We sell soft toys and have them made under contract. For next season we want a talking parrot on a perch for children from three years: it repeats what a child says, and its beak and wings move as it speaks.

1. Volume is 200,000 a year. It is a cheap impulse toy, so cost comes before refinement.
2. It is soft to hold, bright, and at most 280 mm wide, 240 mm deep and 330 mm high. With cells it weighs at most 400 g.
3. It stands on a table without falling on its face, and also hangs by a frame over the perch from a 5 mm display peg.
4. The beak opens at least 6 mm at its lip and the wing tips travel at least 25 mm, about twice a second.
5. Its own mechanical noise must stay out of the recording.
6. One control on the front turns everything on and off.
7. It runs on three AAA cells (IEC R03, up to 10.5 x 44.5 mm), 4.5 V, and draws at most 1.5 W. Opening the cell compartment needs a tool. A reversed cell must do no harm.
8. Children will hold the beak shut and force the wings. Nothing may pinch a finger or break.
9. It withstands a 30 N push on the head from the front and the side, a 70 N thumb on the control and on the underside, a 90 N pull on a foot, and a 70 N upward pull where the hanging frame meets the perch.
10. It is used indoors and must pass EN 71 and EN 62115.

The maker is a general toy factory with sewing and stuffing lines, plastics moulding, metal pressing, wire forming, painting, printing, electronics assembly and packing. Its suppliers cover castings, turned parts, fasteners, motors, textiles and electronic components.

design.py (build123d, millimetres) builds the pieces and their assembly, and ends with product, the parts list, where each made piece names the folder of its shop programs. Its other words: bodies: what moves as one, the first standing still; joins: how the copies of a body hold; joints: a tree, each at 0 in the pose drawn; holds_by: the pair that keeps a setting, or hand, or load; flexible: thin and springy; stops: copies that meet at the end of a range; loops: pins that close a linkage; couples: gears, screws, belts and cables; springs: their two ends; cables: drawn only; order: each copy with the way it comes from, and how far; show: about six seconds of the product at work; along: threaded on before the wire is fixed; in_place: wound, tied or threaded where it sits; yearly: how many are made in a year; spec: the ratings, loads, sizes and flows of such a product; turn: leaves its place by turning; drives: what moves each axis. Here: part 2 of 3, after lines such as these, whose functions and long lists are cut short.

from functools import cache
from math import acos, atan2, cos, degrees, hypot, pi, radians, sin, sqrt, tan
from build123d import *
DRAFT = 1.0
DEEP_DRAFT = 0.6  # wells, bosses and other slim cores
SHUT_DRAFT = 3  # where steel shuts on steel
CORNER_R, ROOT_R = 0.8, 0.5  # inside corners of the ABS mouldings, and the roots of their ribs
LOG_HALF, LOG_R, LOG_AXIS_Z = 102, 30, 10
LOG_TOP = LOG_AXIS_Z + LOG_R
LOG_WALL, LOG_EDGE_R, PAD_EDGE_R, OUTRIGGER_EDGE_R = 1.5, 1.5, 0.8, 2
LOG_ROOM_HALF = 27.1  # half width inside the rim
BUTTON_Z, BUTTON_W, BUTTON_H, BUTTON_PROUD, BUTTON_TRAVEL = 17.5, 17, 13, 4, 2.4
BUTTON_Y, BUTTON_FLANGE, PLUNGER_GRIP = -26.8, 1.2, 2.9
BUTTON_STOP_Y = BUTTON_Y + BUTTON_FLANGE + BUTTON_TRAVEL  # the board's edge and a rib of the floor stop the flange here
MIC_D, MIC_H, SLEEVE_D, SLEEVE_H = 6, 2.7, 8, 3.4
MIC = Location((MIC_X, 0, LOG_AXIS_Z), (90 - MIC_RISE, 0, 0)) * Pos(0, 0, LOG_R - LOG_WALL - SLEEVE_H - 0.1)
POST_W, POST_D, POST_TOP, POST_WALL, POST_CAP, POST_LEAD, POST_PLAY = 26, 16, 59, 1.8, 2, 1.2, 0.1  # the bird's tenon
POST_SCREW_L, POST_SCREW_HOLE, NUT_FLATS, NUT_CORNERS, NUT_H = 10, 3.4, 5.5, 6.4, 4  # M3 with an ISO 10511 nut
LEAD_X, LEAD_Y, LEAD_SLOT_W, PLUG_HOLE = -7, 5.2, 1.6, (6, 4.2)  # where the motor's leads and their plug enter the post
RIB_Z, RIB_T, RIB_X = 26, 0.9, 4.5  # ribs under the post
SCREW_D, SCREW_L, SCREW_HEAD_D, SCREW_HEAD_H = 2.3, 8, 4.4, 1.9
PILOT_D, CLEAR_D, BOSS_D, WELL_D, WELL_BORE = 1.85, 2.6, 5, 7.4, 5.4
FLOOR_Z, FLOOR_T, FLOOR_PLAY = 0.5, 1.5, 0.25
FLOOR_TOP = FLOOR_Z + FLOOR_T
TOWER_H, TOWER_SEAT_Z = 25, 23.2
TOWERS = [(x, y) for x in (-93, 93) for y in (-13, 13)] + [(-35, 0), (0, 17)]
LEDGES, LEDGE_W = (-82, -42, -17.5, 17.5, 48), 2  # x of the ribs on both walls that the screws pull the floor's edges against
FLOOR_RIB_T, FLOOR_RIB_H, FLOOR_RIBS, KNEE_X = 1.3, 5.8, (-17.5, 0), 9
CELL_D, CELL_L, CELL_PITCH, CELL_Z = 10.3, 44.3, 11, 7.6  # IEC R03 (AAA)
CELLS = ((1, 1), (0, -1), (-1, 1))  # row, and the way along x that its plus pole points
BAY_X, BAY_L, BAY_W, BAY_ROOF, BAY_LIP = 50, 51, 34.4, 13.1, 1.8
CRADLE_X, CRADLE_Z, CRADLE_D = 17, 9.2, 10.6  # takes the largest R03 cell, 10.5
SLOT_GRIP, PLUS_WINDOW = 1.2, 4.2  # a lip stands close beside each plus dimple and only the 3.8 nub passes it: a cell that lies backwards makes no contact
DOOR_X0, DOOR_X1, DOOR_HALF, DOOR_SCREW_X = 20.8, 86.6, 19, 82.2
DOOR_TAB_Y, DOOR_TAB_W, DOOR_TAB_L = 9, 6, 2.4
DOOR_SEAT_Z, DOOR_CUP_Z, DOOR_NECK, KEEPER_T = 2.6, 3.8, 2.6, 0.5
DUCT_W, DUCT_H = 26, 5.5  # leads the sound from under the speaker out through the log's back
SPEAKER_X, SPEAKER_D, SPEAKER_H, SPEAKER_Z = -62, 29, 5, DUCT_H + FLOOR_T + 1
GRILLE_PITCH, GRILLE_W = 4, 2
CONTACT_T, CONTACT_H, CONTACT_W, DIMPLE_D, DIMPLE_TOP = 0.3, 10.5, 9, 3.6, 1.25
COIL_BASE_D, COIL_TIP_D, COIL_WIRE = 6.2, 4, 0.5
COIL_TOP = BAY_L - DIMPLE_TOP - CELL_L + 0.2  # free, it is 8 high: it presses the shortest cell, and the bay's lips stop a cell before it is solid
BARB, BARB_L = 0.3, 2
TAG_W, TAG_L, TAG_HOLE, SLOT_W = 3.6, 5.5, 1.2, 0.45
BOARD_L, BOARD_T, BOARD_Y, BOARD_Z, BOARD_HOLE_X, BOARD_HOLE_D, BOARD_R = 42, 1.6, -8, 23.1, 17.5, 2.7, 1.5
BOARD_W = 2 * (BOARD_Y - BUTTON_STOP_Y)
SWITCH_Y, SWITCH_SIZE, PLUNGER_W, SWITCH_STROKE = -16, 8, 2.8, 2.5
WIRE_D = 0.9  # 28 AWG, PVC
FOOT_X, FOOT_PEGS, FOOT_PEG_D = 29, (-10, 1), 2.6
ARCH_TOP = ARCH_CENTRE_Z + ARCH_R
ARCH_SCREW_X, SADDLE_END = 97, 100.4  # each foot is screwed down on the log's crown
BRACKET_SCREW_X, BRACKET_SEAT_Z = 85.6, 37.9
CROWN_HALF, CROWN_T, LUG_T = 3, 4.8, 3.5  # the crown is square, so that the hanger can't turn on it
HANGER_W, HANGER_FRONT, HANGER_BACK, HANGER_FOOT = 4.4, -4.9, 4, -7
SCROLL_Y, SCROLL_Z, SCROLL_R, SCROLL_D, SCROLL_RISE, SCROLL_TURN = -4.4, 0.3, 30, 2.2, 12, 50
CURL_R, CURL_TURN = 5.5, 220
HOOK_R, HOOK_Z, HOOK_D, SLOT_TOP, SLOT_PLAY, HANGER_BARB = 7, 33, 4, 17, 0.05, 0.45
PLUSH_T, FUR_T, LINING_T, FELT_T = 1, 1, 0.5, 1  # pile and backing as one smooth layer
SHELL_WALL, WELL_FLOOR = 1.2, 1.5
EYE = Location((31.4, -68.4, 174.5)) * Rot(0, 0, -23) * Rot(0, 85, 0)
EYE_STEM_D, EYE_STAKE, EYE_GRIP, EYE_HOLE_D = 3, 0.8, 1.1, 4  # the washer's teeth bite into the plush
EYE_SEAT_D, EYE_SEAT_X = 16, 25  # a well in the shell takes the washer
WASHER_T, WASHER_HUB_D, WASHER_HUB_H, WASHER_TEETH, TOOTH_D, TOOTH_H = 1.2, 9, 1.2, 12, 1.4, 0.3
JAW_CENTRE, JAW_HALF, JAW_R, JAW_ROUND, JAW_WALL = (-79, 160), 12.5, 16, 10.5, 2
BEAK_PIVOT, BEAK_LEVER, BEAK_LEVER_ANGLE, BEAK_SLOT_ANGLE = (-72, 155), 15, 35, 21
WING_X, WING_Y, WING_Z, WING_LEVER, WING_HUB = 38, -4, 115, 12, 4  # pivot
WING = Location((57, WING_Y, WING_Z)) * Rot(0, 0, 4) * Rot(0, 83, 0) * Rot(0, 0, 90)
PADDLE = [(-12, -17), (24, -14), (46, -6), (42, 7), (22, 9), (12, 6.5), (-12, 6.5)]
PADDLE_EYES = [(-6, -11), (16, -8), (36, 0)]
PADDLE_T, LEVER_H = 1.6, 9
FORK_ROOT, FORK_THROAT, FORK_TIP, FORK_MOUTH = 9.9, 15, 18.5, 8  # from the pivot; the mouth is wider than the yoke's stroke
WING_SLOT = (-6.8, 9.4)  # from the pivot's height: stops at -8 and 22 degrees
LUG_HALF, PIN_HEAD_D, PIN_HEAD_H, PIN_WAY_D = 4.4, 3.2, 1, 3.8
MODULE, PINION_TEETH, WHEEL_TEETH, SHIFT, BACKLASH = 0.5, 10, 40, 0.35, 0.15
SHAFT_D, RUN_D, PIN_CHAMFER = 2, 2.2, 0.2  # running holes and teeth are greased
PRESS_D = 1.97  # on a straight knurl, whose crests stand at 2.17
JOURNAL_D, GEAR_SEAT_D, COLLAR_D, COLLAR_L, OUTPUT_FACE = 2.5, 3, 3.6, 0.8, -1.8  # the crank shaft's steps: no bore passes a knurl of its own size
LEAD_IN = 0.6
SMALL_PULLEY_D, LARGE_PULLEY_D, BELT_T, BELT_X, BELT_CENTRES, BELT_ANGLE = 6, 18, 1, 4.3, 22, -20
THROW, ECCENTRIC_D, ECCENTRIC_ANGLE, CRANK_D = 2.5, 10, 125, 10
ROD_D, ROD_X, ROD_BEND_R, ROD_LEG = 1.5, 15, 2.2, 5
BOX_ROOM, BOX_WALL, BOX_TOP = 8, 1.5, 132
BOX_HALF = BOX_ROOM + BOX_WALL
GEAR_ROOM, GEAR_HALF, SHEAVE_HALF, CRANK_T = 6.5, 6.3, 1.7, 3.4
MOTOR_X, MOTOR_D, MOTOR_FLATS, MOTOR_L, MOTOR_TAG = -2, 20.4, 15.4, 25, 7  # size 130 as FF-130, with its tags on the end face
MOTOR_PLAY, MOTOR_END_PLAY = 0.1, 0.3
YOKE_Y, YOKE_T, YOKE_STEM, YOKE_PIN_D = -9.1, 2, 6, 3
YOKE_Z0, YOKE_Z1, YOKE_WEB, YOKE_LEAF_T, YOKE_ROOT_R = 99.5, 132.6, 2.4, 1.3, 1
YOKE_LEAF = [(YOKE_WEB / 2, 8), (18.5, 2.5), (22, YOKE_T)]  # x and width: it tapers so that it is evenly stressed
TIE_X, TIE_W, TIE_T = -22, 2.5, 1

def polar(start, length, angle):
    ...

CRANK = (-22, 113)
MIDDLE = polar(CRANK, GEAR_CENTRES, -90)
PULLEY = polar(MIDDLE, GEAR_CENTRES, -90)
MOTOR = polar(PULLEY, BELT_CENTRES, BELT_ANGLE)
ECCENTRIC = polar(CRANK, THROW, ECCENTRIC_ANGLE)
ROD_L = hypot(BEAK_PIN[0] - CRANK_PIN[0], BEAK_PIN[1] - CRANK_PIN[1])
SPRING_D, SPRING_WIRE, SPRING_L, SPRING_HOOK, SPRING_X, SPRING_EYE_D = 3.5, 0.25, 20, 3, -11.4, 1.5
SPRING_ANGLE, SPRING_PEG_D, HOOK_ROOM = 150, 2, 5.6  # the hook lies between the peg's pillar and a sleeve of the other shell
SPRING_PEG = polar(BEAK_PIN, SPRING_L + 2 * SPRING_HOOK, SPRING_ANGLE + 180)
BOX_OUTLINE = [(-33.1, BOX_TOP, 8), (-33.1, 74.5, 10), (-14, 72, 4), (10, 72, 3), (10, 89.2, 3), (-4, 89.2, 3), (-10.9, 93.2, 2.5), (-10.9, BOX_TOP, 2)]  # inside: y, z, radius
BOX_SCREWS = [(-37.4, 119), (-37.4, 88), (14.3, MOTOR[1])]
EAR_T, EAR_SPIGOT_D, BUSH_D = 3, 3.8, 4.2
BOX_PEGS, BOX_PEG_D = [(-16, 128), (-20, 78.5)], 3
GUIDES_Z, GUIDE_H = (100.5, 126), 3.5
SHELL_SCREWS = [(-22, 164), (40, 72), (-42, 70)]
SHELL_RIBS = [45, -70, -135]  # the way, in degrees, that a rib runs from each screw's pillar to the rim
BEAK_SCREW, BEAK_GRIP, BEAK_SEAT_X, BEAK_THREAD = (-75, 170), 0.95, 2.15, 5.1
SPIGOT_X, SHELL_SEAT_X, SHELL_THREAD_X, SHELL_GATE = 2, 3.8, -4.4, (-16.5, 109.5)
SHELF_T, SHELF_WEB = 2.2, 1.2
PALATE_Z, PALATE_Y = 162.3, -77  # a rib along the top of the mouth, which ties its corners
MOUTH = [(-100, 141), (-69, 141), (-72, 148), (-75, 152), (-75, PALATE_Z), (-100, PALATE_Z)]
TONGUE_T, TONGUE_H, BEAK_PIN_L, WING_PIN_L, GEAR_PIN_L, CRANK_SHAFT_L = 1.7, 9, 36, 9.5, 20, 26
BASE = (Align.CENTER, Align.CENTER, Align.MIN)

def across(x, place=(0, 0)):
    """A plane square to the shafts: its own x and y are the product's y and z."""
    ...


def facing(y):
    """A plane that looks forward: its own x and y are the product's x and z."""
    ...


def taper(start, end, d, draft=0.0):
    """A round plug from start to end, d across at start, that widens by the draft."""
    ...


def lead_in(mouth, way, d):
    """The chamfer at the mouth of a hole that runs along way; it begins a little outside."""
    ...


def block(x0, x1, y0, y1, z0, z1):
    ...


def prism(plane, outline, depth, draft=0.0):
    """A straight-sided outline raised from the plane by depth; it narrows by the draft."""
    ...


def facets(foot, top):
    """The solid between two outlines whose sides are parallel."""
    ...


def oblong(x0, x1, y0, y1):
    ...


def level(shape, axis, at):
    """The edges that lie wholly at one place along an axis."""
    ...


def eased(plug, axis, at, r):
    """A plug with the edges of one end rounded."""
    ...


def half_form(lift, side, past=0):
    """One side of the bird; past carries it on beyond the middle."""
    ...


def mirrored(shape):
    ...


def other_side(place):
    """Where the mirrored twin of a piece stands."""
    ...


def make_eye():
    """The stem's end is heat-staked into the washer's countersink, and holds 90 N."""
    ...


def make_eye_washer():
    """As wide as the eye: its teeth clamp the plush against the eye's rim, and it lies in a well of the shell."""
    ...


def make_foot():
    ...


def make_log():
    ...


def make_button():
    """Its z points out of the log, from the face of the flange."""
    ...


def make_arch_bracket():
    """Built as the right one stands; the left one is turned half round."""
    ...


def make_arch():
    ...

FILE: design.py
def hanger_slot():
    """The crown drops in from above, snaps past a barb on the rear bar, and lies on the closed foot, which carries the toy."""
    half = CROWN_T / 2 + SLOT_PLAY
    outline = [(-half, -half), (half, -half), (half, half + 0.15), (half - HANGER_BARB, half + 0.15), (half - HANGER_BARB, half + 0.7), (half, half + 3),
               (half, SLOT_TOP - 1), (HANGER_BACK + 1, SLOT_TOP + 1.5), (-half, SLOT_TOP + 1.5)]
    return prism(across(-HANGER_W / 2 - 0.1), outline, 40)


def scroll():
    """It leaves the stem at a low angle, rises and curls in."""
    with BuildPart(mode=Mode.PRIVATE) as rod:
        with BuildLine() as path:
            rise = JernArc((-1, SCROLL_Z), polar((0, 0), 1, SCROLL_RISE), SCROLL_R, SCROLL_TURN)
            JernArc(rise @ 1, rise % 1, CURL_R, CURL_TURN)
        with BuildSketch(Plane(rise @ 0, x_dir=(0, 0, 1), z_dir=rise % 0)):
            Circle(SCROLL_D / 2)
        sweep(path=path.wire())
        split(bisect_by=Plane.YZ)
    return rod.part


def make_hanger():
    """A slotted stem whose foot closes round the arch, with two scrolls on its face. Its origin is the middle of the arch's crown."""
    face, half = facing(SCROLL_Y), HANGER_W / 2
    with BuildPart() as hanger:
        for depth, top in ((SCROLL_Y - HANGER_FRONT, HOOK_Z - HOOK_R), (SCROLL_Y + CROWN_T / 2 + SLOT_PLAY, HOOK_Z - HOOK_R), (SCROLL_Y - HANGER_BACK, SLOT_TOP + 1)):
            add(prism(face, oblong(-half, half, HANGER_FOOT, top), depth, DRAFT))
        add(hanger_slot(), mode=Mode.SUBTRACT)
        with Locations(face):
            add([scroll(), mirrored(scroll())])
        with Locations((0, SCROLL_Y, 0)):
            add(hoop((0, HOOK_Z), HOOK_R, HOOK_D, -105, 285))
    return hanger.part


def hoop(centre, r, d, start, turn):
    """A round bar bent about centre (x, z), from the angle start on through turn."""
    x, z = polar(centre, r, start)
    end = Face(Wire.make_circle(d / 2, Plane((x, 0, z), x_dir=(x - centre[0], 0, z - centre[1]), z_dir=(-sin(radians(start)), 0, cos(radians(start))))))
    return Solid.revolve(end, abs(turn), Axis((centre[0], 0, centre[1]), (0, -turn, 0)))


# ---------------------------------------------------------------- floor, door and contacts

def bay_end(end):
    """x of the bay's end wall, and y of the single contact and of the bridge that stand against it."""
    return BAY_X + end * BAY_L / 2, -end * CELL_PITCH, end * CELL_PITCH / 2


def duct(wall=0):
    """The room under the speaker and its way to the back; with a wall, the hood over both."""
    top, half, draft = DUCT_H + wall, DUCT_W / 2 + wall, DRAFT if wall else SHUT_DRAFT
    with BuildPart(mode=Mode.PRIVATE) as way:
        add(taper((SPEAKER_X, 0, top), (SPEAKER_X, 0, FLOOR_Z * bool(wall)), SPEAKER_D + 2 * wall, DRAFT))
        add(prism(Plane.XY.offset(top), oblong(SPEAKER_X - half, SPEAKER_X + half, 0, LOG_R), FLOOR_Z * bool(wall) - top, -draft))
        if not wall:
            fillet(level(way, Axis.Z, top), CORNER_R)
    return way.part


def floor_ribs():
    """A spine from the hood to a knee at the bay, and ribs across it; the middle one rises behind the button and stops it."""
    top, half, y = Plane.XY.offset(FLOOR_TOP), FLOOR_RIB_T / 2, LOG_ROOM_HALF - LEDGE_W - 0.9
    spine = oblong(SPEAKER_X + SPEAKER_D / 2 + 0.5, BAY_X - BAY_L / 2 - 0.5, -half, half)
    stop, high = BUTTON_Z - SWITCH_SIZE / 2 - 1, FLOOR_TOP + FLOOR_RIB_H
    gusset = [(-y, FLOOR_TOP), (0, FLOOR_TOP), (0, high), (BUTTON_STOP_Y + 3, stop), (BUTTON_STOP_Y, stop), (BUTTON_STOP_Y - 0.1, high), (-y, high - 1)]
    ridge = [(SPEAKER_X, 0), (BAY_X, 0), (BAY_X, BAY_ROOF), (DOOR_X0 + 1, BAY_ROOF), (KNEE_X, high), (SPEAKER_X, high)]
    return [prism(facing(2), ridge, 4) & prism(top, spine, BAY_ROOF, DEEP_DRAFT), *(prism(top, oblong(x - half, x + half, -y, y), FLOOR_RIB_H, DEEP_DRAFT) for x in FLOOR_RIBS),
            prism(across(-2), gusset, 4) & prism(top, oblong(-0.8, 0.8, -LOG_R, 1), stop, DEEP_DRAFT)]


def cell_cradles():
    """Two ribs across the bay, each with a saddle for every cell, so that none can swing off its contacts."""
    with BuildPart(mode=Mode.PRIVATE) as cradles:
        for x in (BAY_X - CRADLE_X, BAY_X + CRADLE_X):
            add(prism(Plane.XY.offset(CRADLE_Z), oblong(x - RIB_T / 2, x + RIB_T / 2, -BAY_W / 2 - 1, BAY_W / 2 + 1), BAY_ROOF + 1 - CRADLE_Z, -DEEP_DRAFT))
        with BuildSketch(across(BAY_X, (0, CELL_Z))), GridLocations(CELL_PITCH, 0, len(CELLS), 1):
            Circle(CRADLE_D / 2)
        extrude(amount=BAY_L / 2, both=True, mode=Mode.SUBTRACT)
    return cradles.part


def floor_hollow():
    """All that opens downward: door recess, bay, contact slots, screw wells, sound duct and the speaker's slots."""
    roof, down = Plane.XY.offset(BAY_ROOF), -BAY_ROOF
    with BuildPart(mode=Mode.PRIVATE) as hollow:
        add(block(DOOR_X0 - 0.3, DOOR_X1 + 0.5, -DOOR_HALF - 0.25, DOOR_HALF + 0.25, 0, FLOOR_TOP + 0.1))
        bay = prism(roof, oblong(BAY_X - BAY_L / 2 + BAY_LIP, BAY_X + BAY_L / 2 - BAY_LIP, -BAY_W / 2, BAY_W / 2), down, -DEEP_DRAFT)
        add(bay.fillet(CORNER_R, level(bay, Axis.Z, BAY_ROOF).filter_by(Axis.X)))
        add(cell_cradles(), mode=Mode.SUBTRACT)
        for end in (1, -1):
            x, single, bridge = bay_end(end)
            for y, half in ((single, CONTACT_W / 2), (bridge, (CONTACT_W + CELL_PITCH) / 2)):
                add(prism(roof, oblong(x, x - end * SLOT_W, y - half - 0.1, y + half + 0.1), down, -DEEP_DRAFT))
            reach, nub, plus = CONTACT_W / 2 - SLOT_GRIP, PLUS_WINDOW / 2 - 0.05, bridge + CELL_PITCH / 2
            windows = [(plus - CELL_PITCH - reach, plus + nub), (single - nub, single + nub) if end > 0 else (single - reach, single + reach)]
            add([prism(roof, oblong(x - end * 0.2, x - end * 2.5, *window), down, -DEEP_DRAFT) for window in windows])
            add(block(x, x - end * 1.2, single - TAG_W / 2 - 0.2, single + TAG_W / 2 + 0.2, BAY_ROOF - 1, BAY_ROOF + FLOOR_T))
        for y in (DOOR_TAB_Y, -DOOR_TAB_Y):
            add(block(DOOR_X0 - 0.3, DOOR_X0 + 2, y - DOOR_TAB_W / 2 - 0.3, y + DOOR_TAB_W / 2 + 0.3, 0, FLOOR_TOP + FLOOR_T + 0.1))
        add(taper((DOOR_SCREW_X, 0, DOOR_CUP_Z), (DOOR_SCREW_X, 0, 0), WELL_D + 0.6, 3))
        add(taper((DOOR_SCREW_X, 0, DOOR_CUP_Z + KEEPER_T + 0.1), (DOOR_SCREW_X, 0, 0), SCREW_HEAD_D + 0.4, DRAFT))
        add(taper((DOOR_SCREW_X, 0, DOOR_CUP_Z + SCREW_L), (DOOR_SCREW_X, 0, 0), PILOT_D - 0.05, DEEP_DRAFT))
        for x, y in TOWERS:
            add(taper((x, y, TOWER_SEAT_Z), (x, y, 0), WELL_BORE, DEEP_DRAFT))
            add(taper((x, y, TOWER_H - 3), (x, y, TOWER_H), CLEAR_D))
        add(duct())
        with BuildSketch(Plane.XY.offset(DUCT_H)):
            for k in range(-2, 3):
                with Locations((SPEAKER_X + GRILLE_PITCH * k, 0)):
                    SlotOverall(2 * sqrt(11.5 ** 2 - (GRILLE_PITCH * k) ** 2), GRILLE_W, rotation=90)
        extrude(amount=FLOOR_T)
    return hollow.part


def floor_outside():
    x, y = LOG_HALF - LOG_WALL - 0.5 - FLOOR_PLAY, LOG_ROOM_HALF - FLOOR_PLAY
    top, t = Plane.XY.offset(FLOOR_TOP), FLOOR_T
    outline, frame = [(-x, -y), (62, -y), (71.4, -41), (83.6, -41), (91, -y), (x, -y), (x, y), (-x, y)], FLOOR_TOP + t + 0.1
    with BuildPart(mode=Mode.PRIVATE) as floor:
        add(block(-LOG_HALF, LOG_HALF, -50, 50, FLOOR_Z, FLOOR_TOP))
        add([duct(t), *floor_ribs(), *(taper((x, y, TOWER_H), (x, y, FLOOR_TOP), WELL_D, DEEP_DRAFT) for x, y in TOWERS)])
        fillet(level(floor, Axis.Z, FLOOR_TOP).filter_by(lambda edge: abs(edge.center().Y) < 40 and abs(edge.center().X) < LOG_HALF - 1), CORNER_R - 0.1)
        add(prism(top, outline, -t) + prism(top, outline, TOWER_H, DRAFT), mode=Mode.INTERSECT)
        with BuildPart(mode=Mode.PRIVATE) as bay:
            add(prism(top, oblong(DOOR_X0 - 0.3 - t, DOOR_X1 + 0.3 + t, -DOOR_HALF - 0.25 - t, DOOR_HALF + 0.25 + t), t + 0.1))
            add(prism(Plane.XY.offset(BAY_ROOF + t), oblong(BAY_X - BAY_L / 2 - 1.2, BAY_X + BAY_L / 2 + 1.2, -BAY_W / 2 - t, BAY_W / 2 + t), -BAY_ROOF + 1, -DEEP_DRAFT))
            fillet(level(bay, Axis.Z, frame).filter_by(lambda edge: abs(edge.center().Y) < DOOR_HALF + 1 and abs(edge.center().X - BAY_X) < BAY_L / 2 + 2), CORNER_R)
        add(bay.part)
        for y in (DOOR_TAB_Y, -DOOR_TAB_Y):
            add(block(DOOR_X0 - 5, DOOR_X0, y - DOOR_TAB_W / 2 - 0.3, y + DOOR_TAB_W / 2 + 0.3, FLOOR_TOP, FLOOR_TOP + 2 * t), mode=Mode.SUBTRACT)
        add(taper((DOOR_SCREW_X, 0, DOOR_CUP_Z + t), (DOOR_SCREW_X, 0, FLOOR_TOP), WELL_D + 3.2, 3))
        add(taper((DOOR_SCREW_X, 0, DOOR_CUP_Z + SCREW_L), (DOOR_SCREW_X, 0, FLOOR_TOP), BOSS_D, DRAFT))
        with Locations((SPEAKER_X, 0, DUCT_H + t)):
            Cylinder(SPEAKER_D / 2 + 1.4, 3, align=BASE)
            Cylinder(SPEAKER_D / 2 - 1.2, 3, align=BASE, mode=Mode.SUBTRACT)
        with Locations((SPEAKER_X, 0, SPEAKER_Z)):
            Cylinder(SPEAKER_D / 2 + 0.15, 3, align=BASE, mode=Mode.SUBTRACT)
    return floor.part


def make_floor():
    with BuildPart() as floor:
        add(floor_outside())
        add(floor_hollow(), mode=Mode.SUBTRACT)
    return floor.part


def make_battery_door():
    with BuildPart() as door:
        add(block(DOOR_X0, DOOR_X1, -DOOR_HALF, DOOR_HALF, FLOOR_Z, FLOOR_TOP + 0.1))
        fillet(door.edges().filter_by(Axis.Z), 1.5)
        for y in (DOOR_TAB_Y, -DOOR_TAB_Y):
            add(block(DOOR_X0 - DOOR_TAB_L, DOOR_X0 + 1.6, y - DOOR_TAB_W / 2, y + DOOR_TAB_W / 2, FLOOR_TOP + 0.1, FLOOR_TOP + 1.4))
        add(taper((DOOR_SCREW_X, 0, DOOR_CUP_Z), (DOOR_SCREW_X, 0, FLOOR_TOP), WELL_D - 0.2, 3))
        add(taper((DOOR_SCREW_X, 0, DOOR_SEAT_Z), (DOOR_SCREW_X, 0, 0), WELL_BORE, 3), mode=Mode.SUBTRACT)
        add(taper((DOOR_SCREW_X, 0, 0), (DOOR_SCREW_X, 0, DOOR_CUP_Z), CLEAR_D), mode=Mode.SUBTRACT)
    return door.part


def contact(poles, tag):
    """A bought AAA contact. Its plate stands in y and z about the cells' axis, and a barb on each side bites into the slot."""
    width = CONTACT_W + (len(poles) - 1) * CELL_PITCH
    with BuildPart() as plate:
        with BuildSketch(across(0)):
            Rectangle(width, CONTACT_H)
            for way in (1, -1):
                Polygon((way * width / 2, -way * BARB_L / 2), (way * (width / 2 + BARB), 0), (way * width / 2, way * BARB_L / 2), align=None)
            if tag:
                Rectangle(TAG_W, CONTACT_H / 2 + TAG_L, align=(Align.CENTER, Align.MIN))
                with Locations((0, CONTACT_H / 2 + TAG_L - TAG_W / 2)):
                    Circle(TAG_HOLE / 2, mode=Mode.SUBTRACT)
        extrude(amount=CONTACT_T)
        base, tip, dimple = COIL_BASE_D / 2, COIL_TIP_D / 2, DIMPLE_D / 2
        for y, pole in poles:
            outline = ([(0, CONTACT_T), (dimple, CONTACT_T), (dimple - 0.7, DIMPLE_TOP), (0, DIMPLE_TOP)] if pole > 0 else
                       [(base - COIL_WIRE, CONTACT_T), (base, CONTACT_T), (tip, COIL_TOP), (tip - COIL_WIRE, COIL_TOP)])
            add(spun(*outline).moved(Location(across(0, (y, 0)))))
    return plate.part


def make_plus_contact():
    return contact([(0, 1)], True)


def make_minus_contact():
    return contact([(0, -1)], True)


def make_bridge_contact():
    return contact([(pole * CELL_PITCH / 2, pole) for pole in (1, -1)], False)


def make_board():
    with BuildPart() as board:
        with BuildSketch():
            RectangleRounded(BOARD_L, BOARD_W, BOARD_R)
            with Locations((BOARD_HOLE_X, 0), (-BOARD_HOLE_X, 0)):
                Circle(BOARD_HOLE_D / 2, mode=Mode.SUBTRACT)
        extrude(amount=BOARD_T)
    return board.part


# ---------------------------------------------------------------- body shells

def shell_wells(side):
    """The hollow pillars of a shell: place, how far the tip stands from the middle, and the floor's thickness."""
    tip, seat = (0.2, SHELL_SEAT_X) if side > 0 else (1, -SHELL_THREAD_X)
    wells = [(place, tip, seat - tip) for place in SHELL_SCREWS] + [(place, BOX_HALF + 0.05, WELL_FLOOR) for place in BOX_PEGS]
    wells.append((BEAK_SCREW, BEAK_GRIP, BEAK_SEAT_X - BEAK_GRIP if side > 0 else BEAK_THREAD))
    if side > 0:  # keepers that hold the rod in its holes, and the spring's hook on its peg
        rod = [(place, ROD_X + ROD_D / 2 + 0.4, WELL_FLOOR) for place in (CRANK, polar(BEAK_PIVOT, BEAK_LEVER, BEAK_LEVER_ANGLE + 5))]
        return wells + rod + [(SPRING_PEG, 1, WELL_FLOOR)]
    return wells + [(SPRING_PEG, HOOK_ROOM / 2 - SPRING_X, WELL_FLOOR)]


def nut_pocket():
    return oblong(-NUT_FLATS / 2 - 0.1, NUT_FLATS / 2 + 0.1, POST_TOP + SHELF_T, POST_TOP + SHELF_T + NUT_H + 0.2)


def post_socket(side):
    """Two walls and a shelf that bears on the post's top; a hollow pillar on the shelf traps the nut."""
    inner, top, foot = POST_D / 2 + POST_PLAY, POST_TOP + SHELF_T, LOG_TOP - 5
    half = [(NUT_FLATS / 2 + 0.1 + SHELF_WEB, top + NUT_H + 0.2 + SHELF_WEB), (NUT_FLATS / 2 + 0.1 + SHELF_WEB, top - 0.5), (inner + SHELF_WEB, top - 0.5),
            (inner + SHELF_WEB, foot), (inner, foot), (inner, POST_TOP)]
    return prism(across(-side * 2), half + [(-y, z) for y, z in reversed(half)], side * 52, -DEEP_DRAFT)


def eye_well(side, wall=0):
    _, y, z = (EYE * Pos(0, 0, -EYE_GRIP - WASHER_T / 2)).position
    return taper((side * (EYE_SEAT_X - wall), y, z), (side * 45, y, z), EYE_SEAT_D + 2 * wall, DRAFT)


@cache
def shell_room(side):
    """The inside of a shell, less its pillars, ribs and the post's socket, whose roots are rounded."""
    inside = half_form(-PLUSH_T - SHELL_WALL, side, 1)
    pillars = [taper((side * tip, *place), (side * 60, *place), WELL_D, DEEP_DRAFT) for place, tip, _ in shell_wells(side)]
    pillars.append(taper((side * (JAW_HALF + 0.25), *BEAK_PIVOT), (side * 40, *BEAK_PIVOT), BOSS_D + 1, DEEP_DRAFT))
    for place, way in zip(SHELL_SCREWS, SHELL_RIBS):
        rib = [polar(polar(place, along, way), aside, way + 90) for along, aside in oblong(0, 30, -RIB_T / 2, RIB_T / 2)]
        pillars.append(prism(across(side * SPIGOT_X), rib, side * 45, -DEEP_DRAFT))
    lugs = [prism(across(side * (WING_X - 3.5), (WING_Y, WING_Z)), oblong(-LUG_HALF - 0.2, LUG_HALF + 0.2, -3.4, 3.4), side * 20, -DEEP_DRAFT),
            prism(across(side * 0.1), oblong(-100, PALATE_Y, PALATE_Z + 0.1, PALATE_Z + 0.1 + SHELL_WALL), side * 30, -DEEP_DRAFT),
            prism(across(side * (POST_W / 2 + POST_PLAY)), oblong(-SHELF_WEB / 2, SHELF_WEB / 2, LOG_TOP, POST_TOP + 0.5), side * 35, -DEEP_DRAFT)]
    if side < 0:
        lugs.append(taper((SPRING_X + HOOK_ROOM, *SPRING_PEG), (SPRING_X - HOOK_ROOM, *SPRING_PEG), SPRING_PEG_D - 0.2, DRAFT))
    with BuildPart(mode=Mode.PRIVATE) as room:
        add(inside)
        add(post_socket(side), mode=Mode.SUBTRACT)
        fillet(room.edges().filter_by(lambda edge: side * edge.center().X > 0 and abs(edge.center().Y) < POST_D and edge.center().Z < POST_TOP + POST_D), ROOT_R)
        add(pillars, mode=Mode.SUBTRACT)
        fillet(room.edges(Select.NEW), ROOT_R)
        add(block(-side, side * 0.1, -POST_D, POST_D, LOG_TOP, POST_TOP + POST_D) & inside)
        add([*lugs, eye_well(side, SHELL_WALL)], mode=Mode.SUBTRACT)
    return room.part


def shell_bores(side):
    """What is cored from outside: the pillars' insides, and the well for the eye's washer."""
    bores = [eased(taper((side * (tip + floor), *place), (side * 65, *place), WELL_BORE, DEEP_DRAFT), Axis.X, side * (tip + floor), ROOT_R - 0.1) for place, tip, floor in shell_wells(side)]
    bores.append(taper((side * (BEAK_PIN_L / 2 + 1.5), *BEAK_PIVOT), (side * 40, *BEAK_PIVOT), 2.4, DEEP_DRAFT))
    hollow = prism(across(side * (NUT_CORNERS / 2 + WELL_FLOOR)), nut_pocket(), side * 45, -DEEP_DRAFT)
    return bores + [hollow.fillet(ROOT_R, hollow.edges()), eased(eye_well(side), Axis.X, side * EYE_SEAT_X, CORNER_R)]


def post_hole(side):
    half = POST_D / 2 + POST_PLAY + 0.05
    return prism(across(-side), oblong(-half, half, LOG_TOP, LOG_TOP + 8), side * (POST_W / 2 + POST_PLAY + 1.05), DEEP_DRAFT)


def shell_openings(side):
    """What is cored from the middle: mouth, nut, the slot for the leads, and the small holes with their lead-ins."""
    middle, (y, z), gap, way = across(-side), BEAK_SCREW, TONGUE_H / 2 + 0.35, (side, 0, 0)
    cuts = [prism(middle, MOUTH, side * (JAW_HALF + 1.9), 3), block(-side, side * 1.15, -100, y - 6, z - gap, z + gap),
            prism(middle, nut_pocket(), side * (NUT_CORNERS / 2 + 1.15)), taper((0, 0, POST_TOP - 1), (0, 0, POST_TOP + POST_SCREW_L), POST_SCREW_HOLE),
            taper((side * 10, *BEAK_PIVOT), (side * (BEAK_PIN_L / 2 + 0.3), *BEAK_PIVOT), SHAFT_D + 0.1), lead_in((side * (JAW_HALF + 0.25), *BEAK_PIVOT), way, SHAFT_D + 0.1)]
    for place in BOX_PEGS:
        cuts += [taper((side * (BOX_HALF - 1), *place), (side * (BOX_HALF + 0.05 + WELL_FLOOR), *place), BOX_PEG_D + 0.2), lead_in((side * (BOX_HALF + 0.05), *place), way, BOX_PEG_D + 0.2)]
    cuts.append(taper((BEAK_SEAT_X, y, z), (0, y, z), CLEAR_D) if side > 0 else taper((-BEAK_GRIP - BEAK_THREAD, y, z), (0, y, z), PILOT_D - 0.05, DEEP_DRAFT))
    for place in SHELL_SCREWS:
        if side > 0:
            cuts += [taper((SPIGOT_X, *place), (SPIGOT_X - 1.2, *place), BOSS_D + 0.2), taper((SPIGOT_X - 1.2, *place), (0, *place), BOSS_D + 0.2, 35),
                     taper((0, *place), (SHELL_SEAT_X, *place), CLEAR_D)]
        else:
            cuts.append(taper((SHELL_THREAD_X, *place), (SPIGOT_X + 1, *place), PILOT_D - 0.05, DEEP_DRAFT))
    if side > 0:
        end = SPRING_X + HOOK_ROOM / 2
        cuts += [taper((1 + WELL_FLOOR, *SPRING_PEG), (end - 0.1, *SPRING_PEG), SPRING_PEG_D + 0.2, DEEP_DRAFT), lead_in((end, *SPRING_PEG), way, SPRING_PEG_D + 0.4)]
    else:
        cuts.append(prism(middle, oblong(LEAD_Y - LEAD_SLOT_W / 2, LEAD_Y + LEAD_SLOT_W / 2, POST_TOP - 1, POST_TOP + SHELF_T + 0.5), LEAD_X - 3, DEEP_DRAFT))
    return cuts


def wing_slot(side):
    """Its ends stop a wing that is forced up or down; the flapping wing, sagged by its weight, stays clear of both."""
    half = WING_HUB / 2 + 0.5
    return prism(across(side * 30, (WING_Y, WING_Z)), oblong(-half, half, *WING_SLOT), side * 24, DEEP_DRAFT)


def shell_spigots(side):
    """What stands out past the joint: the left shell's spigots, and the right one's sleeve over the end of the spring's peg."""
    if side > 0:
        return [taper((SPRING_X + HOOK_ROOM / 2, *SPRING_PEG), (1.5, *SPRING_PEG), BOSS_D, DRAFT)]
    return [taper((SPIGOT_X, *place), (-1.5, *place), BOSS_D - 0.05, DRAFT) for place in SHELL_SCREWS]


def wing_pin_way(side):
    """The wing pin is set from inside the open shell, and a punch through the back presses it in until its head meets the rear lug."""
    x, face = side * WING_X, WING_Y + LUG_HALF
    return taper((x, WING_Y - 6, WING_Z), (x, face, WING_Z), SHAFT_D - 0.02) + taper((x, face - 0.3, WING_Z), (x, face, WING_Z), SHAFT_D - 0.02, 45) + taper((x, face, WING_Z), (x, 90, WING_Z), PIN_WAY_D, DEEP_DRAFT)


def shell(side):
    with BuildPart() as half:
        add(half_form(-PLUSH_T, side, 0.5))
        split(bisect_by=Plane.YZ, keep=Keep.TOP if side > 0 else Keep.BOTTOM)
        add(shell_room(side), mode=Mode.SUBTRACT)
        add(shell_spigots(side))
        add([*shell_bores(side), *shell_openings(side), post_hole(side), wing_slot(side), wing_pin_way(side)], mode=Mode.SUBTRACT)
    return half.part


def make_body_shell_right():
    return shell(1)


def make_body_shell_left():
    return shell(-1)

# ---------------------------------------------------------------- gearbox

def box_body(side, grow, depth):
    """The gearbox's outline, grown by the wall, drawn out to one side."""
    with BuildPart(mode=Mode.PRIVATE) as body:
        with BuildSketch(across(0)) as outline:
            Polygon(*[corner[:2] for corner in BOX_OUTLINE], align=None)
            for y, z, r in BOX_OUTLINE:
                fillet(outline.vertices().sort_by_distance((y, z))[0], r)
            if grow:
                offset(amount=grow)
        extrude(amount=side * depth, taper=DRAFT)
        fillet(level(body, Axis.X, side * depth), CORNER_R + grow / 2)
    return body.part.solid()


def motor_plug(grow, x_end, x_mouth):
    """The motor's section, round with two flats, widening from x_end to x_mouth."""
    half = MOTOR_FLATS / 2 + grow
    return (taper((x_end, *MOTOR), (x_mouth, *MOTOR), MOTOR_D + 2 * grow, DEEP_DRAFT)
            & prism(across(x_end, MOTOR), oblong(-20, 20, -half, half), x_mouth - x_end, -DEEP_DRAFT))


def box_outside(side):
    back = YOKE_Y - 0.9
    with BuildPart(mode=Mode.PRIVATE) as half:
        add(box_body(side, BOX_WALL, BOX_HALF))
        for place in (MIDDLE, PULLEY):
            add(taper((side * (GEAR_PIN_L / 2 + 1.3), *place), (side * BOX_ROOM, *place), BUSH_D, DRAFT))
        for place in BOX_PEGS:
            add(taper((side * (BOX_HALF + 3), *place), (side * BOX_ROOM, *place), BOX_PEG_D - 0.1, DRAFT))
        for y, z in BOX_SCREWS:
            wall = y + (3.6 if y < 0 else -3.6)
            if side > 0:
                add([taper((0, y, z), (EAR_T, y, z), 6.2), block(0, EAR_T, y, wall, z - 2.4, z + 2.4)])
            else:
                add([taper((-7, y, z), (0, y, z), BOSS_D, DRAFT), prism(across(0), oblong(y, wall, z - 1, z + 1), -6.5, DRAFT)])
        for z in GUIDES_Z:
            if side > 0:
                add(prism(across(0), oblong(back, YOKE_Y + YOKE_T + 1.9, z - GUIDE_H / 2, z + GUIDE_H / 2), YOKE_STEM + 2, SHUT_DRAFT))
            else:
                add(prism(across(0), oblong(back, YOKE_Y + YOKE_T + 0.2, z - GUIDE_H / 2, z + GUIDE_H / 2), -2.5))
        if side < 0:
            end = MOTOR_X - MOTOR_L - BOX_WALL
            add(eased(motor_plug(BOX_WALL + MOTOR_PLAY, end, -BOX_ROOM + 1).solid(), Axis.X, end, CORNER_R))
    return half.part


def box_pilot(place):
    return taper((-7, *place), (2, *place), PILOT_D - 0.05, DEEP_DRAFT)


def box_hollow(side):
    with BuildPart(mode=Mode.PRIVATE) as hollow:
        add(box_body(side, 0, BOX_ROOM))
        for place, d in ((MIDDLE, BUSH_D + 0.4), (PULLEY, BUSH_D + 0.4), (CRANK, BUSH_D + 0.9)):
            add(taper((side * GEAR_ROOM, *place), (side * BOX_HALF, *place), d, 3), mode=Mode.SUBTRACT)
        for place in (MIDDLE, PULLEY):
            add(taper((0, *place), (side * (GEAR_PIN_L / 2 + 0.2), *place), SHAFT_D + 0.06))
        add(taper((0, *CRANK), (side * BOX_HALF, *CRANK), JOURNAL_D + RUN_D - SHAFT_D))
        for place, d in ((MIDDLE, SHAFT_D + 0.06), (PULLEY, SHAFT_D + 0.06), (CRANK, JOURNAL_D + RUN_D - SHAFT_D)):
            add(lead_in((side * (GEAR_ROOM - 0.2), *place), (side, 0, 0), d))
        if side > 0:
            for place in BOX_SCREWS:
                add([taper((0, *place), (1.4, *place), EAR_SPIGOT_D + 0.2), taper((0, *place), (EAR_T, *place), CLEAR_D)])
            for z in GUIDES_Z:
                ends = [(x, play, GUIDE_H / 2 - x * tan(radians(SHUT_DRAFT))) for x, play in ((0, 0.22), (YOKE_STEM + 0.3, 0.15))]
                add(facets(*[[(x, *corner) for corner in oblong(YOKE_Y - play, YOKE_Y + YOKE_T + play, z - half, z + half)] for x, play, half in ends]))
        else:
            end = MOTOR_X - MOTOR_L
            add(motor_plug(MOTOR_PLAY, end, -GEAR_ROOM))
            with BuildSketch(across(end, MOTOR)):
                Circle(5.1)
                SlotOverall(18, 3.6)
            extrude(amount=-BOX_WALL)
            for place in BOX_SCREWS:
                add(box_pilot(place))
    return hollow.part


def box_inserts(side):
    """What stands out past the joint: posts that hold the motor down, and spigots round the screws."""
    if side > 0:
        return [taper((MOTOR_X + MOTOR_END_PLAY, *place), (BOX_ROOM + 0.5, *place), 2.6, DRAFT) for place in (polar(MOTOR, way * 7.2, BELT_ANGLE) for way in (1, -1))]
    return [taper((-0.5, *place), (1.2, *place), EAR_SPIGOT_D) - box_pilot(place) for place in BOX_SCREWS]


def gearbox(side):
    with BuildPart() as half:
        add(box_outside(side))
        add(box_hollow(side), mode=Mode.SUBTRACT)
        add(box_inserts(side))
    return half.part


def make_gearbox_case():
    return gearbox(-1)


def make_gearbox_cover():
    return gearbox(1)


# ---------------------------------------------------------------- drive train. A wheel's z is the product's x

def teeth(count, shift, phase, thinning=0):
    """A spur gear's face, 20 degree involutes, with a tooth at the angle phase."""
    pitch_r, pressure = MODULE * count / 2, radians(20)
    base_r, root_r, tip_r = pitch_r * cos(pressure), pitch_r - MODULE * (1.35 - shift), pitch_r + MODULE * (1 + shift)
    involute = lambda angle: tan(angle) - angle
    at_pitch = (MODULE * (pi / 2 + 2 * shift * tan(pressure)) - thinning) / (2 * pitch_r)
    half = lambda r: degrees(at_pitch + involute(pressure) - involute(acos(min(base_r / r, 1))))
    low = max(base_r, root_r)
    at = lambda r, way: polar((0, 0), r, way * half(r))
    with BuildSketch(mode=Mode.PRIVATE) as tooth:
        with BuildLine():
            for way in (-1, 1):
                ThreePointArc(at(low, way), at((low + tip_r) / 2, way), at(tip_r, way))
            Line(at(tip_r, -1), at(tip_r, 1))
            Polyline(at(low, 1), at(root_r - 0.2, 1), at(root_r - 0.2, -1), at(low, -1))
        make_face()
    with BuildSketch(mode=Mode.PRIVATE) as gear:
        Circle(root_r)
        with PolarLocations(0, count, phase):
            add(tooth.sketch)
    return gear.sketch.face()


def pinion(z0, z1):
    return Solid.extrude(teeth(PINION_TEETH, SHIFT, 90).moved(Pos(0, 0, z0)), (0, 0, z1 - z0))


def wheel(z0, z1):
    """All the backlash comes off the wheel, which leaves the pinion's tips their land."""
    return Solid.extrude(teeth(WHEEL_TEETH, -SHIFT, 180 / WHEEL_TEETH, BACKLASH).moved(Pos(0, 0, z0)), (0, 0, z1 - z0))


def sheave(d):
    """A pulley for the square belt, d across the belt's middle."""
    root, rim, half = (d - BELT_T) / 2, d / 2 + 1, BELT_T / 2 + 0.1
    with BuildPart(mode=Mode.PRIVATE) as pulley:
        with BuildSketch(Plane.XZ):
            with Locations((0, BELT_X)):
                Polygon((0, -SHEAVE_HALF), (rim, -SHEAVE_HALF), (rim, -half - 0.3), (root, -half), (root, half), (rim, half + 0.3), (rim, SHEAVE_HALF), (0, SHEAVE_HALF), align=None)
        revolve(axis=Axis.Z)
    return pulley.part


def bore(d, z0, z1, draft=0):
    """A bore with a lead-in at both mouths; a draft widens it from its middle."""
    r = d / 2 + (z1 - z0) / 2 * tan(radians(draft))
    waist = [(d / 2, (z0 + z1) / 2)] if draft else []
    with BuildPart(mode=Mode.PRIVATE) as hole:
        with BuildSketch(Plane.XZ):
            Polygon((0, z0), (r + 0.3, z0), (r, z0 + 0.3), *waist, (r, z1 - 0.3), (r + 0.3, z1), (0, z1), align=None)
        revolve(axis=Axis.Z)
    return hole.part


def make_motor_pulley():
    with BuildPart() as pulley:
        add(sheave(SMALL_PULLEY_D))
        add(taper((0, 0, BELT_X - SHEAVE_HALF - 2), (0, 0, BELT_X), 4.6))
        add(bore(PRESS_D, BELT_X - SHEAVE_HALF - 2, BELT_X + SHEAVE_HALF), mode=Mode.SUBTRACT)
    return pulley.part


def make_pulley_gear():
    with BuildPart() as gear:
        add([sheave(LARGE_PULLEY_D), pinion(-1.2, 1.8), taper((0, 0, 1.8), (0, 0, BELT_X - 1), 6.6, 3)])
        add(taper((0, 0, -GEAR_HALF), (0, 0, -1), 3.8, DEEP_DRAFT))
        add(taper((0, 0, BELT_X), (0, 0, GEAR_HALF), 4.6))
        add(bore(RUN_D - 0.08, -GEAR_HALF, GEAR_HALF, DEEP_DRAFT), mode=Mode.SUBTRACT)
    return gear.part


def make_middle_gear():
    top = GEAR_HALF - 0.4  # room for the gate's scar
    with BuildPart() as gear:
        add([wheel(-1, 1), pinion(0.3 - GEAR_HALF, -1)])
        add(taper((0, 0, top), (0, 0, 0), 3.9, DEEP_DRAFT))
        add(taper((0, 0, -GEAR_HALF), (0, 0, -2), 3.9))
        add(bore(RUN_D - 0.05, -GEAR_HALF, top), mode=Mode.SUBTRACT)
    return gear.part


def make_output_gear():
    with BuildPart() as gear:
        add(wheel(OUTPUT_FACE - 2.8, OUTPUT_FACE))
        add(taper((0, 0, -GEAR_HALF), (0, 0, OUTPUT_FACE - 0.2), 7, DRAFT))
        add(bore(GEAR_SEAT_D + PRESS_D - SHAFT_D, -GEAR_HALF, OUTPUT_FACE), mode=Mode.SUBTRACT)
    return gear.part


def make_wing_eccentric():
    """Its throw points along x."""
    with BuildPart() as disc:
        add(taper((THROW, 0, -BOX_HALF - 0.25), (THROW, 0, -BOX_HALF - 0.25 - CRANK_T), ECCENTRIC_D))
        add(bore(PRESS_D, -BOX_HALF - 0.25 - CRANK_T, -BOX_HALF - 0.25), mode=Mode.SUBTRACT)
    return disc.part


def make_beak_crank():
    with BuildPart() as disc:
        add(taper((0, 0, BOX_HALF + 0.25), (0, 0, BOX_HALF + 0.25 + CRANK_T), CRANK_D))
        add(bore(PRESS_D, BOX_HALF + 0.25, BOX_HALF + 0.25 + CRANK_T), mode=Mode.SUBTRACT)
        add(taper((THROW, 0, BOX_HALF), (THROW, 0, ROD_X), ROD_D + 0.2), mode=Mode.SUBTRACT)
    return disc.part


def pin(length):
    """A 2 mm pin from z = 0, pointed at both ends; knurls are left at its diameter."""
    with BuildPart() as dowel:
        Cylinder(SHAFT_D / 2, length, align=BASE)
        chamfer(dowel.edges().filter_by(GeomType.CIRCLE), PIN_CHAMFER)
    return dowel.part


def crank_shaft_outline():
    """Radius and place along it. Each crank stops on the end of a journal, and the gear on the collar."""
    end, tip, step, journal, seat = CRANK_SHAFT_L / 2, SHAFT_D / 2, BOX_HALF + 0.28, JOURNAL_D / 2, GEAR_SEAT_D / 2
    half = [(0, end), (tip - PIN_CHAMFER, end), (tip, end - PIN_CHAMFER), (tip, step + journal - tip), (journal, step)]
    middle = [(journal, 0.2 - GEAR_HALF), (seat, 0.5 - GEAR_HALF), (seat, OUTPUT_FACE - 0.28), (COLLAR_D / 2, OUTPUT_FACE + 0.02), (COLLAR_D / 2, OUTPUT_FACE + COLLAR_L), (journal, OUTPUT_FACE + COLLAR_L + 0.3)]
    return [(r, -z) for r, z in half] + middle + half[::-1]


def make_crank_shaft():
    return spun(*crank_shaft_outline())


def make_gear_shaft():
    return pin(GEAR_PIN_L)


def make_beak_pin():
    return pin(BEAK_PIN_L)


def wing_pin_outline():
    """Radius and place along it, from the underside of its head."""
    r = SHAFT_D / 2
    return [(0, -PIN_HEAD_H), (PIN_HEAD_D / 2 - PIN_CHAMFER, -PIN_HEAD_H), (PIN_HEAD_D / 2, PIN_CHAMFER - PIN_HEAD_H), (PIN_HEAD_D / 2, 0), (r, 0), (r, WING_PIN_L - LEAD_IN), (r - 0.4, WING_PIN_L), (0, WING_PIN_L)]


def make_wing_pin():
    return spun(*wing_pin_outline())


def make_beak_rod():
    """From the crank along x to the beak; both ends are bent down into their holes."""
    with BuildPart() as rod:
        with BuildLine():
            FilletPolyline((0, 0, -ROD_LEG), (0, 0, 0), (ROD_L, 0, 0), (ROD_L, 0, -ROD_LEG), radius=ROD_BEND_R)
        with BuildSketch(Plane.XY.offset(-ROD_LEG)):
            Circle(ROD_D / 2)
        sweep()
    return rod.part


def make_beak_spring():
    with BuildPart() as spring:
        Cylinder(SPRING_D / 2, SPRING_L, align=BASE)
        Cylinder(SPRING_D / 2 - SPRING_WIRE, SPRING_L, align=BASE, mode=Mode.SUBTRACT)
    return spring.part


def make_wing_yoke():
    """A slide on the gearbox's back, with a fork for the eccentric. Each wing's pin stands on a leaf of 0.5 N/mm: the wing's weight
    bends it 0.6 mm, and a wing forced against its stop at the far end of the stroke 6 mm, with 3 N and 40 MPa."""
    pin_x, gap, prong = WING_X - WING_LEVER, ECCENTRIC_D / 2 + 0.06, 2.6
    x0, x1, z = -BOX_HALF - 3.8, -BOX_HALF - 0.7, ECCENTRIC[1]
    middle, back = 0.15 + YOKE_STEM / 2, YOKE_Y + YOKE_T
    with BuildPart() as yoke:
        with BuildSketch(facing(YOKE_Y)) as cross:
            with Locations((0, WING_Z)):
                Rectangle(YOKE_WEB, 2 * (gap + prong / 2))
                Rectangle(2 * pin_x, YOKE_LEAF_T)
            fillet(cross.vertices().sort_by_distance((0, WING_Z))[:4], YOKE_ROOT_R)
        extrude(amount=-YOKE_LEAF[0][1])
        plan = [*((x, YOKE_Y + width) for x, width in YOKE_LEAF), (pin_x, back), (pin_x, YOKE_Y)]
        add(prism(Plane.XY, plan + [(-x, y) for x, y in reversed(plan)], YOKE_Z1), mode=Mode.INTERSECT)
        for way, end in ((1, YOKE_Z1), (-1, YOKE_Z0)):
            z0, z1 = z + way * gap, z + way * (gap + prong)
            add(block(middle - YOKE_STEM / 2, middle + YOKE_STEM / 2, YOKE_Y, back, z0, end))
            add(block(x0, middle, YOKE_Y, back + 1.5, z0, z1))
            add(prism(facing(YOKE_Y), oblong(x0, x1, z0, z1), YOKE_Y - CRANK[0] + THROW + 2.5, DEEP_DRAFT))
            add(taper((way * pin_x, YOKE_Y, WING_Z), (way * pin_x, back, WING_Z), YOKE_PIN_D + 0.4))
            add(taper((way * pin_x, WING_Y + WING_HUB / 2 + 0.6, WING_Z), (way * pin_x, back, WING_Z), YOKE_PIN_D - 0.05, DEEP_DRAFT))
    return yoke.part


def wing_pin_hole(reach=10):
    face = WING_Y + WING_HUB / 2
    return (taper((WING_X, WING_Y - WING_HUB / 2 - 0.3, WING_Z), (WING_X, face, WING_Z), RUN_D) + taper((WING_X, face - 0.5, WING_Z), (WING_X, face + 0.1, WING_Z), RUN_D, 45)
            + taper((WING_X, face + 0.1, WING_Z), (WING_X, reach, WING_Z), RUN_D + 1.2))


def lever_core():
    return taper((WING_X + 6, WING_Y, WING_Z), (WING_X + 25, WING_Y, WING_Z), 1.8, DEEP_DRAFT)


@cache
def make_wing_lever_right():
    """The fork's flared mouth finds the yoke's pin as the shell is closed, and its throat keeps the pin at either stop."""
    slot = YOKE_PIN_D / 2 + 0.1
    jaw = [(FORK_ROOT, slot), (FORK_THROAT, slot + 0.05), (FORK_TIP, FORK_MOUTH / 2), (FORK_TIP + 1, FORK_MOUTH / 2)]
    with BuildPart() as lever:
        add(prism(across(WING_X - FORK_TIP, (WING_Y, WING_Z)), oblong(0.2 - WING_HUB / 2, WING_HUB / 2 - 0.2, -LEVER_H / 2, LEVER_H / 2), 50, -DEEP_DRAFT))
        split(bisect_by=Plane(WING).offset(PADDLE_T / 2), keep=Keep.BOTTOM)
        with BuildSketch(Plane(WING)) as paddle:
            Polygon(*PADDLE, align=None)
            fillet(paddle.vertices(), 3)
            with Locations(*PADDLE_EYES):  # for the stitches
                Circle(1.5, mode=Mode.SUBTRACT)
        extrude(amount=PADDLE_T, dir=(1, 0, 0))
        add(prism(facing(WING_Y + 5), [(WING_X - r, WING_Z + z) for r, z in jaw + [(r, -z) for r, z in reversed(jaw)]], 10), mode=Mode.SUBTRACT)
        add([wing_pin_hole(), lever_core()], mode=Mode.SUBTRACT)
    return lever.part


def make_wing_lever_left():
    return mirrored(make_wing_lever_right())


# ---------------------------------------------------------------- bought parts

def spun(*outline):
    with BuildPart() as part:
        with BuildSketch(Plane.XZ):
            Polygon(*outline, align=None)
        revolve(axis=Axis.Z)
    return part.part


def screw_head():
    return [(SCREW_HEAD_D / 2, 0), (SCREW_HEAD_D / 2, 1.1), (1.45, SCREW_HEAD_H), (0, SCREW_HEAD_H)]


def make_screw():
    return spun((0, -SCREW_L), (0.25, -SCREW_L), (SCREW_D / 2, 1.84 - SCREW_L), (SCREW_D / 2, 0), *screw_head())


def make_door_screw():
    """A captive screw: its neck is thinner than its thread."""
    return spun((0, -SCREW_L), (0.6, -SCREW_L), (SCREW_D / 2, 0.8 - SCREW_L), (SCREW_D / 2, -DOOR_NECK), (0.8, -DOOR_NECK), (0.8, 0), *screw_head())


def make_post_screw():
    return spun((0, -POST_SCREW_L), (1.15, -POST_SCREW_L), (1.5, 0.36 - POST_SCREW_L), (1.5, 0), (2.8, 0), (2.8, 1.1), (1.6, 2.4), (0, 2.4))


def make_post_nut():
    with BuildPart() as nut:
        with BuildSketch():
            RegularPolygon(NUT_FLATS / 2, 6, major_radius=False)
        extrude(amount=2.4)
        Cylinder(2.5, NUT_H, align=BASE)
        Cylinder(1.5, NUT_H, align=BASE, mode=Mode.SUBTRACT)
    return nut.part


def make_retaining_washer():
    """Snaps over the door screw's thread and keeps it in the door."""
    return spun(*oblong(0.9, SCREW_HEAD_D / 2, 0, KEEPER_T))


def make_cell():
    r = CELL_D / 2
    return spun((0, 0), (r - 0.4, 0), (r, 0.5), (r, 42.6), (r - 0.4, 43.1), (1.85, 43.1), (1.85, CELL_L), (0, CELL_L))


def make_motor():
    """The shaft points along z from the front face."""
    with BuildPart() as motor:
        with BuildSketch():
            Circle(MOTOR_D / 2)
            Rectangle(MOTOR_D, MOTOR_FLATS, mode=Mode.INTERSECT)
        extrude(amount=-MOTOR_L)
        add([taper((0, 0, 0), (0, 0, 1.6), 6), taper((0, 0, -MOTOR_L), (0, 0, -MOTOR_L - 2), 10)])
        for way in (1, -1):
            add(block(way * MOTOR_TAG - 0.2, way * MOTOR_TAG + 0.2, -1, 1, -MOTOR_L, -MOTOR_L - 2.5))
        add(taper((0, 0, 2), (0, 0, -MOTOR_L - 0.1), SHAFT_D + 0.06), mode=Mode.SUBTRACT)
    return motor.part


def make_motor_shaft():
    return spun((0, -MOTOR_L), (SHAFT_D / 2, -MOTOR_L), (SHAFT_D / 2, 9.3), (0.8, 9.5), (0, 9.5))


def make_belt():
    """From the large pulley along x to the small one."""
    lean = degrees(acos((LARGE_PULLEY_D - SMALL_PULLEY_D) / 2 / BELT_CENTRES))
    with BuildPart() as belt:
        with BuildSketch():
            for grow, mode in ((BELT_T / 2, Mode.ADD), (-BELT_T / 2, Mode.SUBTRACT)):
                large, small, far = LARGE_PULLEY_D / 2 + grow, SMALL_PULLEY_D / 2 + grow, (BELT_CENTRES, 0)
                with BuildLine():
                    CenterArc((0, 0), large, lean, 360 - 2 * lean)
                    CenterArc(far, small, -lean, 2 * lean)
                    for way in (1, -1):
                        Line(polar((0, 0), large, way * lean), polar(far, small, way * lean))
                make_face(mode=mode)
        extrude(amount=BELT_T / 2, both=True)
    return belt.part


def make_cable_tie():
    """Holds both motor leads under the motor's cradle, so that no pull reaches the tags."""
    r, flat = MOTOR_D / 2 + BOX_WALL + 0.18, MOTOR_FLATS / 2 + BOX_WALL + 0.18
    with BuildPart() as tie:
        with BuildSketch(mode=Mode.PRIVATE) as bundle:
            Circle(r)
            Polygon(*oblong(-r, r, -flat - WIRE_D, flat), align=None, mode=Mode.INTERSECT)
        with BuildSketch():
            add(offset(bundle.sketch, TIE_T, mode=Mode.PRIVATE))
            add(bundle.sketch, mode=Mode.SUBTRACT)
        extrude(amount=TIE_W / 2, both=True)
        add(block(-2.3, 2.3, flat + 0.1, flat + 3.6, -2.3, 2.3))
    return tie.part


def make_speaker():
    """The cone faces down from z = 0."""
    r = SPEAKER_D / 2
    return spun((0, 1.4), (4, 1.6), (r - 1.5, 0.4), (r - 1.5, 0), (r, 0), (r, 2), (r - 2, 2), (8, 3), (7, 3), (7, SPEAKER_H), (0, SPEAKER_H))


def make_microphone():
    return spun((0, 0), (MIC_D / 2, 0), (MIC_D / 2, MIC_H - 0.3), (MIC_D / 2 - 0.3, MIC_H), (0, MIC_H))


def make_microphone_sleeve():
    r = MIC_D / 2 - 0.05
    return spun((r, 0), (SLEEVE_D / 2, 0), (SLEEVE_D / 2, SLEEVE_H - 0.4), (SLEEVE_D / 2 - 0.4, SLEEVE_H), (2, SLEEVE_H), (2, MIC_H), (r, MIC_H))


def make_switch():
    """The plunger comes out along z."""
    with BuildPart() as switch:
        Box(SWITCH_SIZE, SWITCH_SIZE, SWITCH_SIZE)
        add(block(*[way * (PLUNGER_W / 2 + 0.1) for way in (-1, 1, -1, 1)], -1 - SWITCH_STROKE, SWITCH_SIZE), mode=Mode.SUBTRACT)
    return switch.part


def make_switch_plunger():
    with BuildPart() as plunger:
        add(block(*[way * PLUNGER_W / 2 for way in (-1, 1, -1, 1)], -1, SWITCH_Y - BUTTON_Y - BUTTON_FLANGE + PLUNGER_GRIP))
    return plunger.part


# ---------------------------------------------------------------- places

def shaft(place, x=0, turn=0):
    return Location(across(x, place)) * Rot(0, 0, turn)


def upward(x, y, z):
    """A screw driven from below."""
    return Location((x, y, z), (180, 0, 0))


def in_bay(end, y, turn):
    return Location((bay_end(end)[0], y, CELL_Z), turn)


def layer(side, z=0):
    """A layer of a wing, z outside its lining."""
    place = WING * Pos(0, 0, z)
    return place if side > 0 else other_side(place)


BOARD = Location((0, BOARD_Y, BOARD_Z), (0, 180, 0))
SWITCH = Location(facing(SWITCH_Y)) * Pos(0, BUTTON_Z, 0)
EYES = (EYE, other_side(EYE))

if __name__ == "__main__":
    screw, cell, eye, washer, foot, bracket = make_screw(), make_cell(), make_eye(), make_eye_washer(), make_foot(), make_arch_bracket()
    assembly = Compound(children=[
        Location() * make_log(),  # Log-1
        Location() * make_floor(),  # Floor-1
        Location() * make_battery_door(),  # Battery door-1
        upward(DOOR_SCREW_X, 0, DOOR_SEAT_Z) * make_door_screw(),  # Door screw-1
        Pos(DOOR_SCREW_X, 0, DOOR_CUP_Z) * make_retaining_washer(),  # Retaining washer-1
        in_bay(1, bay_end(1)[1], (0, 0, 180)) * make_plus_contact(),  # Plus contact-1
        in_bay(-1, bay_end(-1)[1], (0, 0, 0)) * make_minus_contact(),  # Minus contact-1
        *[in_bay(end, bay_end(end)[2], (0, 90 + 90 * end, 0)) * make_bridge_contact() for end in (1, -1)],  # Bridge contact
        *[Location((BAY_X + way * (BAY_L / 2 - DIMPLE_TOP - CELL_L), row * CELL_PITCH, CELL_Z), (0, way * 90, 0)) * cell for row, way in CELLS],  # Cell
        Pos(SPEAKER_X, 0, SPEAKER_Z) * make_speaker(),  # Speaker-1
        MIC * make_microphone(),  # Microphone-1
        MIC * make_microphone_sleeve(),  # Microphone sleeve-1
        BOARD * make_board(),  # Board-1
        SWITCH * make_switch(),  # Switch-1
        SWITCH * make_switch_plunger(),  # Switch plunger-1
        Location(facing(BUTTON_Y)) * Pos(0, BUTTON_Z, 0) * make_button(),  # Button-1
        *[upward(x, y, TOWER_SEAT_Z) * screw for x, y in TOWERS],  # Floor screw
        *[upward(side * BOARD_HOLE_X, BOARD_Y, BOARD_Z - BOARD_T) * screw for side in (1, -1)],  # Board screw
        *[upward(side * BRACKET_SCREW_X, 0, BRACKET_SEAT_Z) * screw for side in (1, -1)],  # Bracket screw
        *[Rot(0, 0, turn) * bracket for turn in (0, 180)],  # Arch bracket
        Location() * make_arch(),  # Arch-1
        *[upward(side * ARCH_SCREW_X, 0, BRACKET_SEAT_Z) * screw for side in (1, -1)],  # Arch screw
        Pos(0, 0, ARCH_TOP) * make_hanger(),  # Hanger-1
        *[Pos(side * FOOT_X, 0, 0) * foot for side in (1, -1)],  # Foot
        Location() * make_body_shell_right(),  # Body shell right-1
        Location() * make_body_shell_left(),  # Body shell left-1
        *[shaft(place, SHELL_SEAT_X) * screw for place in SHELL_SCREWS],  # Shell screw
        shaft(BEAK_SCREW, BEAK_SEAT_X) * screw,  # Beak screw-1
        upward(0, 0, POST_TOP - POST_CAP) * make_post_screw(),  # Post screw-1
        Pos(0, 0, POST_TOP + SHELF_T) * make_post_nut(),  # Post nut-1
        Location() * make_gearbox_case(),  # Gearbox case-1
        Location() * make_gearbox_cover(),  # Gearbox cover-1
        *[shaft(place, EAR_T) * screw for place in BOX_SCREWS],  # Gearbox screw
        shaft(MOTOR, MOTOR_X) * make_motor(),  # Motor-1
        shaft(MOTOR, MOTOR_X) * make_motor_shaft(),  # Motor shaft-1
        shaft(MOTOR, TIE_X) * make_cable_tie(),  # Cable tie-1
        shaft(MOTOR) * make_motor_pulley(),  # Motor pulley-1
        shaft(PULLEY, BELT_X, BELT_ANGLE) * make_belt(),  # Belt-1
        *[shaft(place, -GEAR_PIN_L / 2) * make_gear_shaft() for place in (PULLEY, MIDDLE)],  # Gear shaft
        shaft(PULLEY) * make_pulley_gear(),  # Pulley gear-1
        shaft(MIDDLE) * make_middle_gear(),  # Middle gear-1
        shaft(CRANK) * make_output_gear(),  # Output gear-1
        shaft(CRANK) * make_crank_shaft(),  # Crank shaft-1
        shaft(CRANK, 0, ECCENTRIC_ANGLE) * make_wing_eccentric(),  # Wing eccentric-1
        shaft(CRANK) * make_beak_crank(),  # Beak crank-1
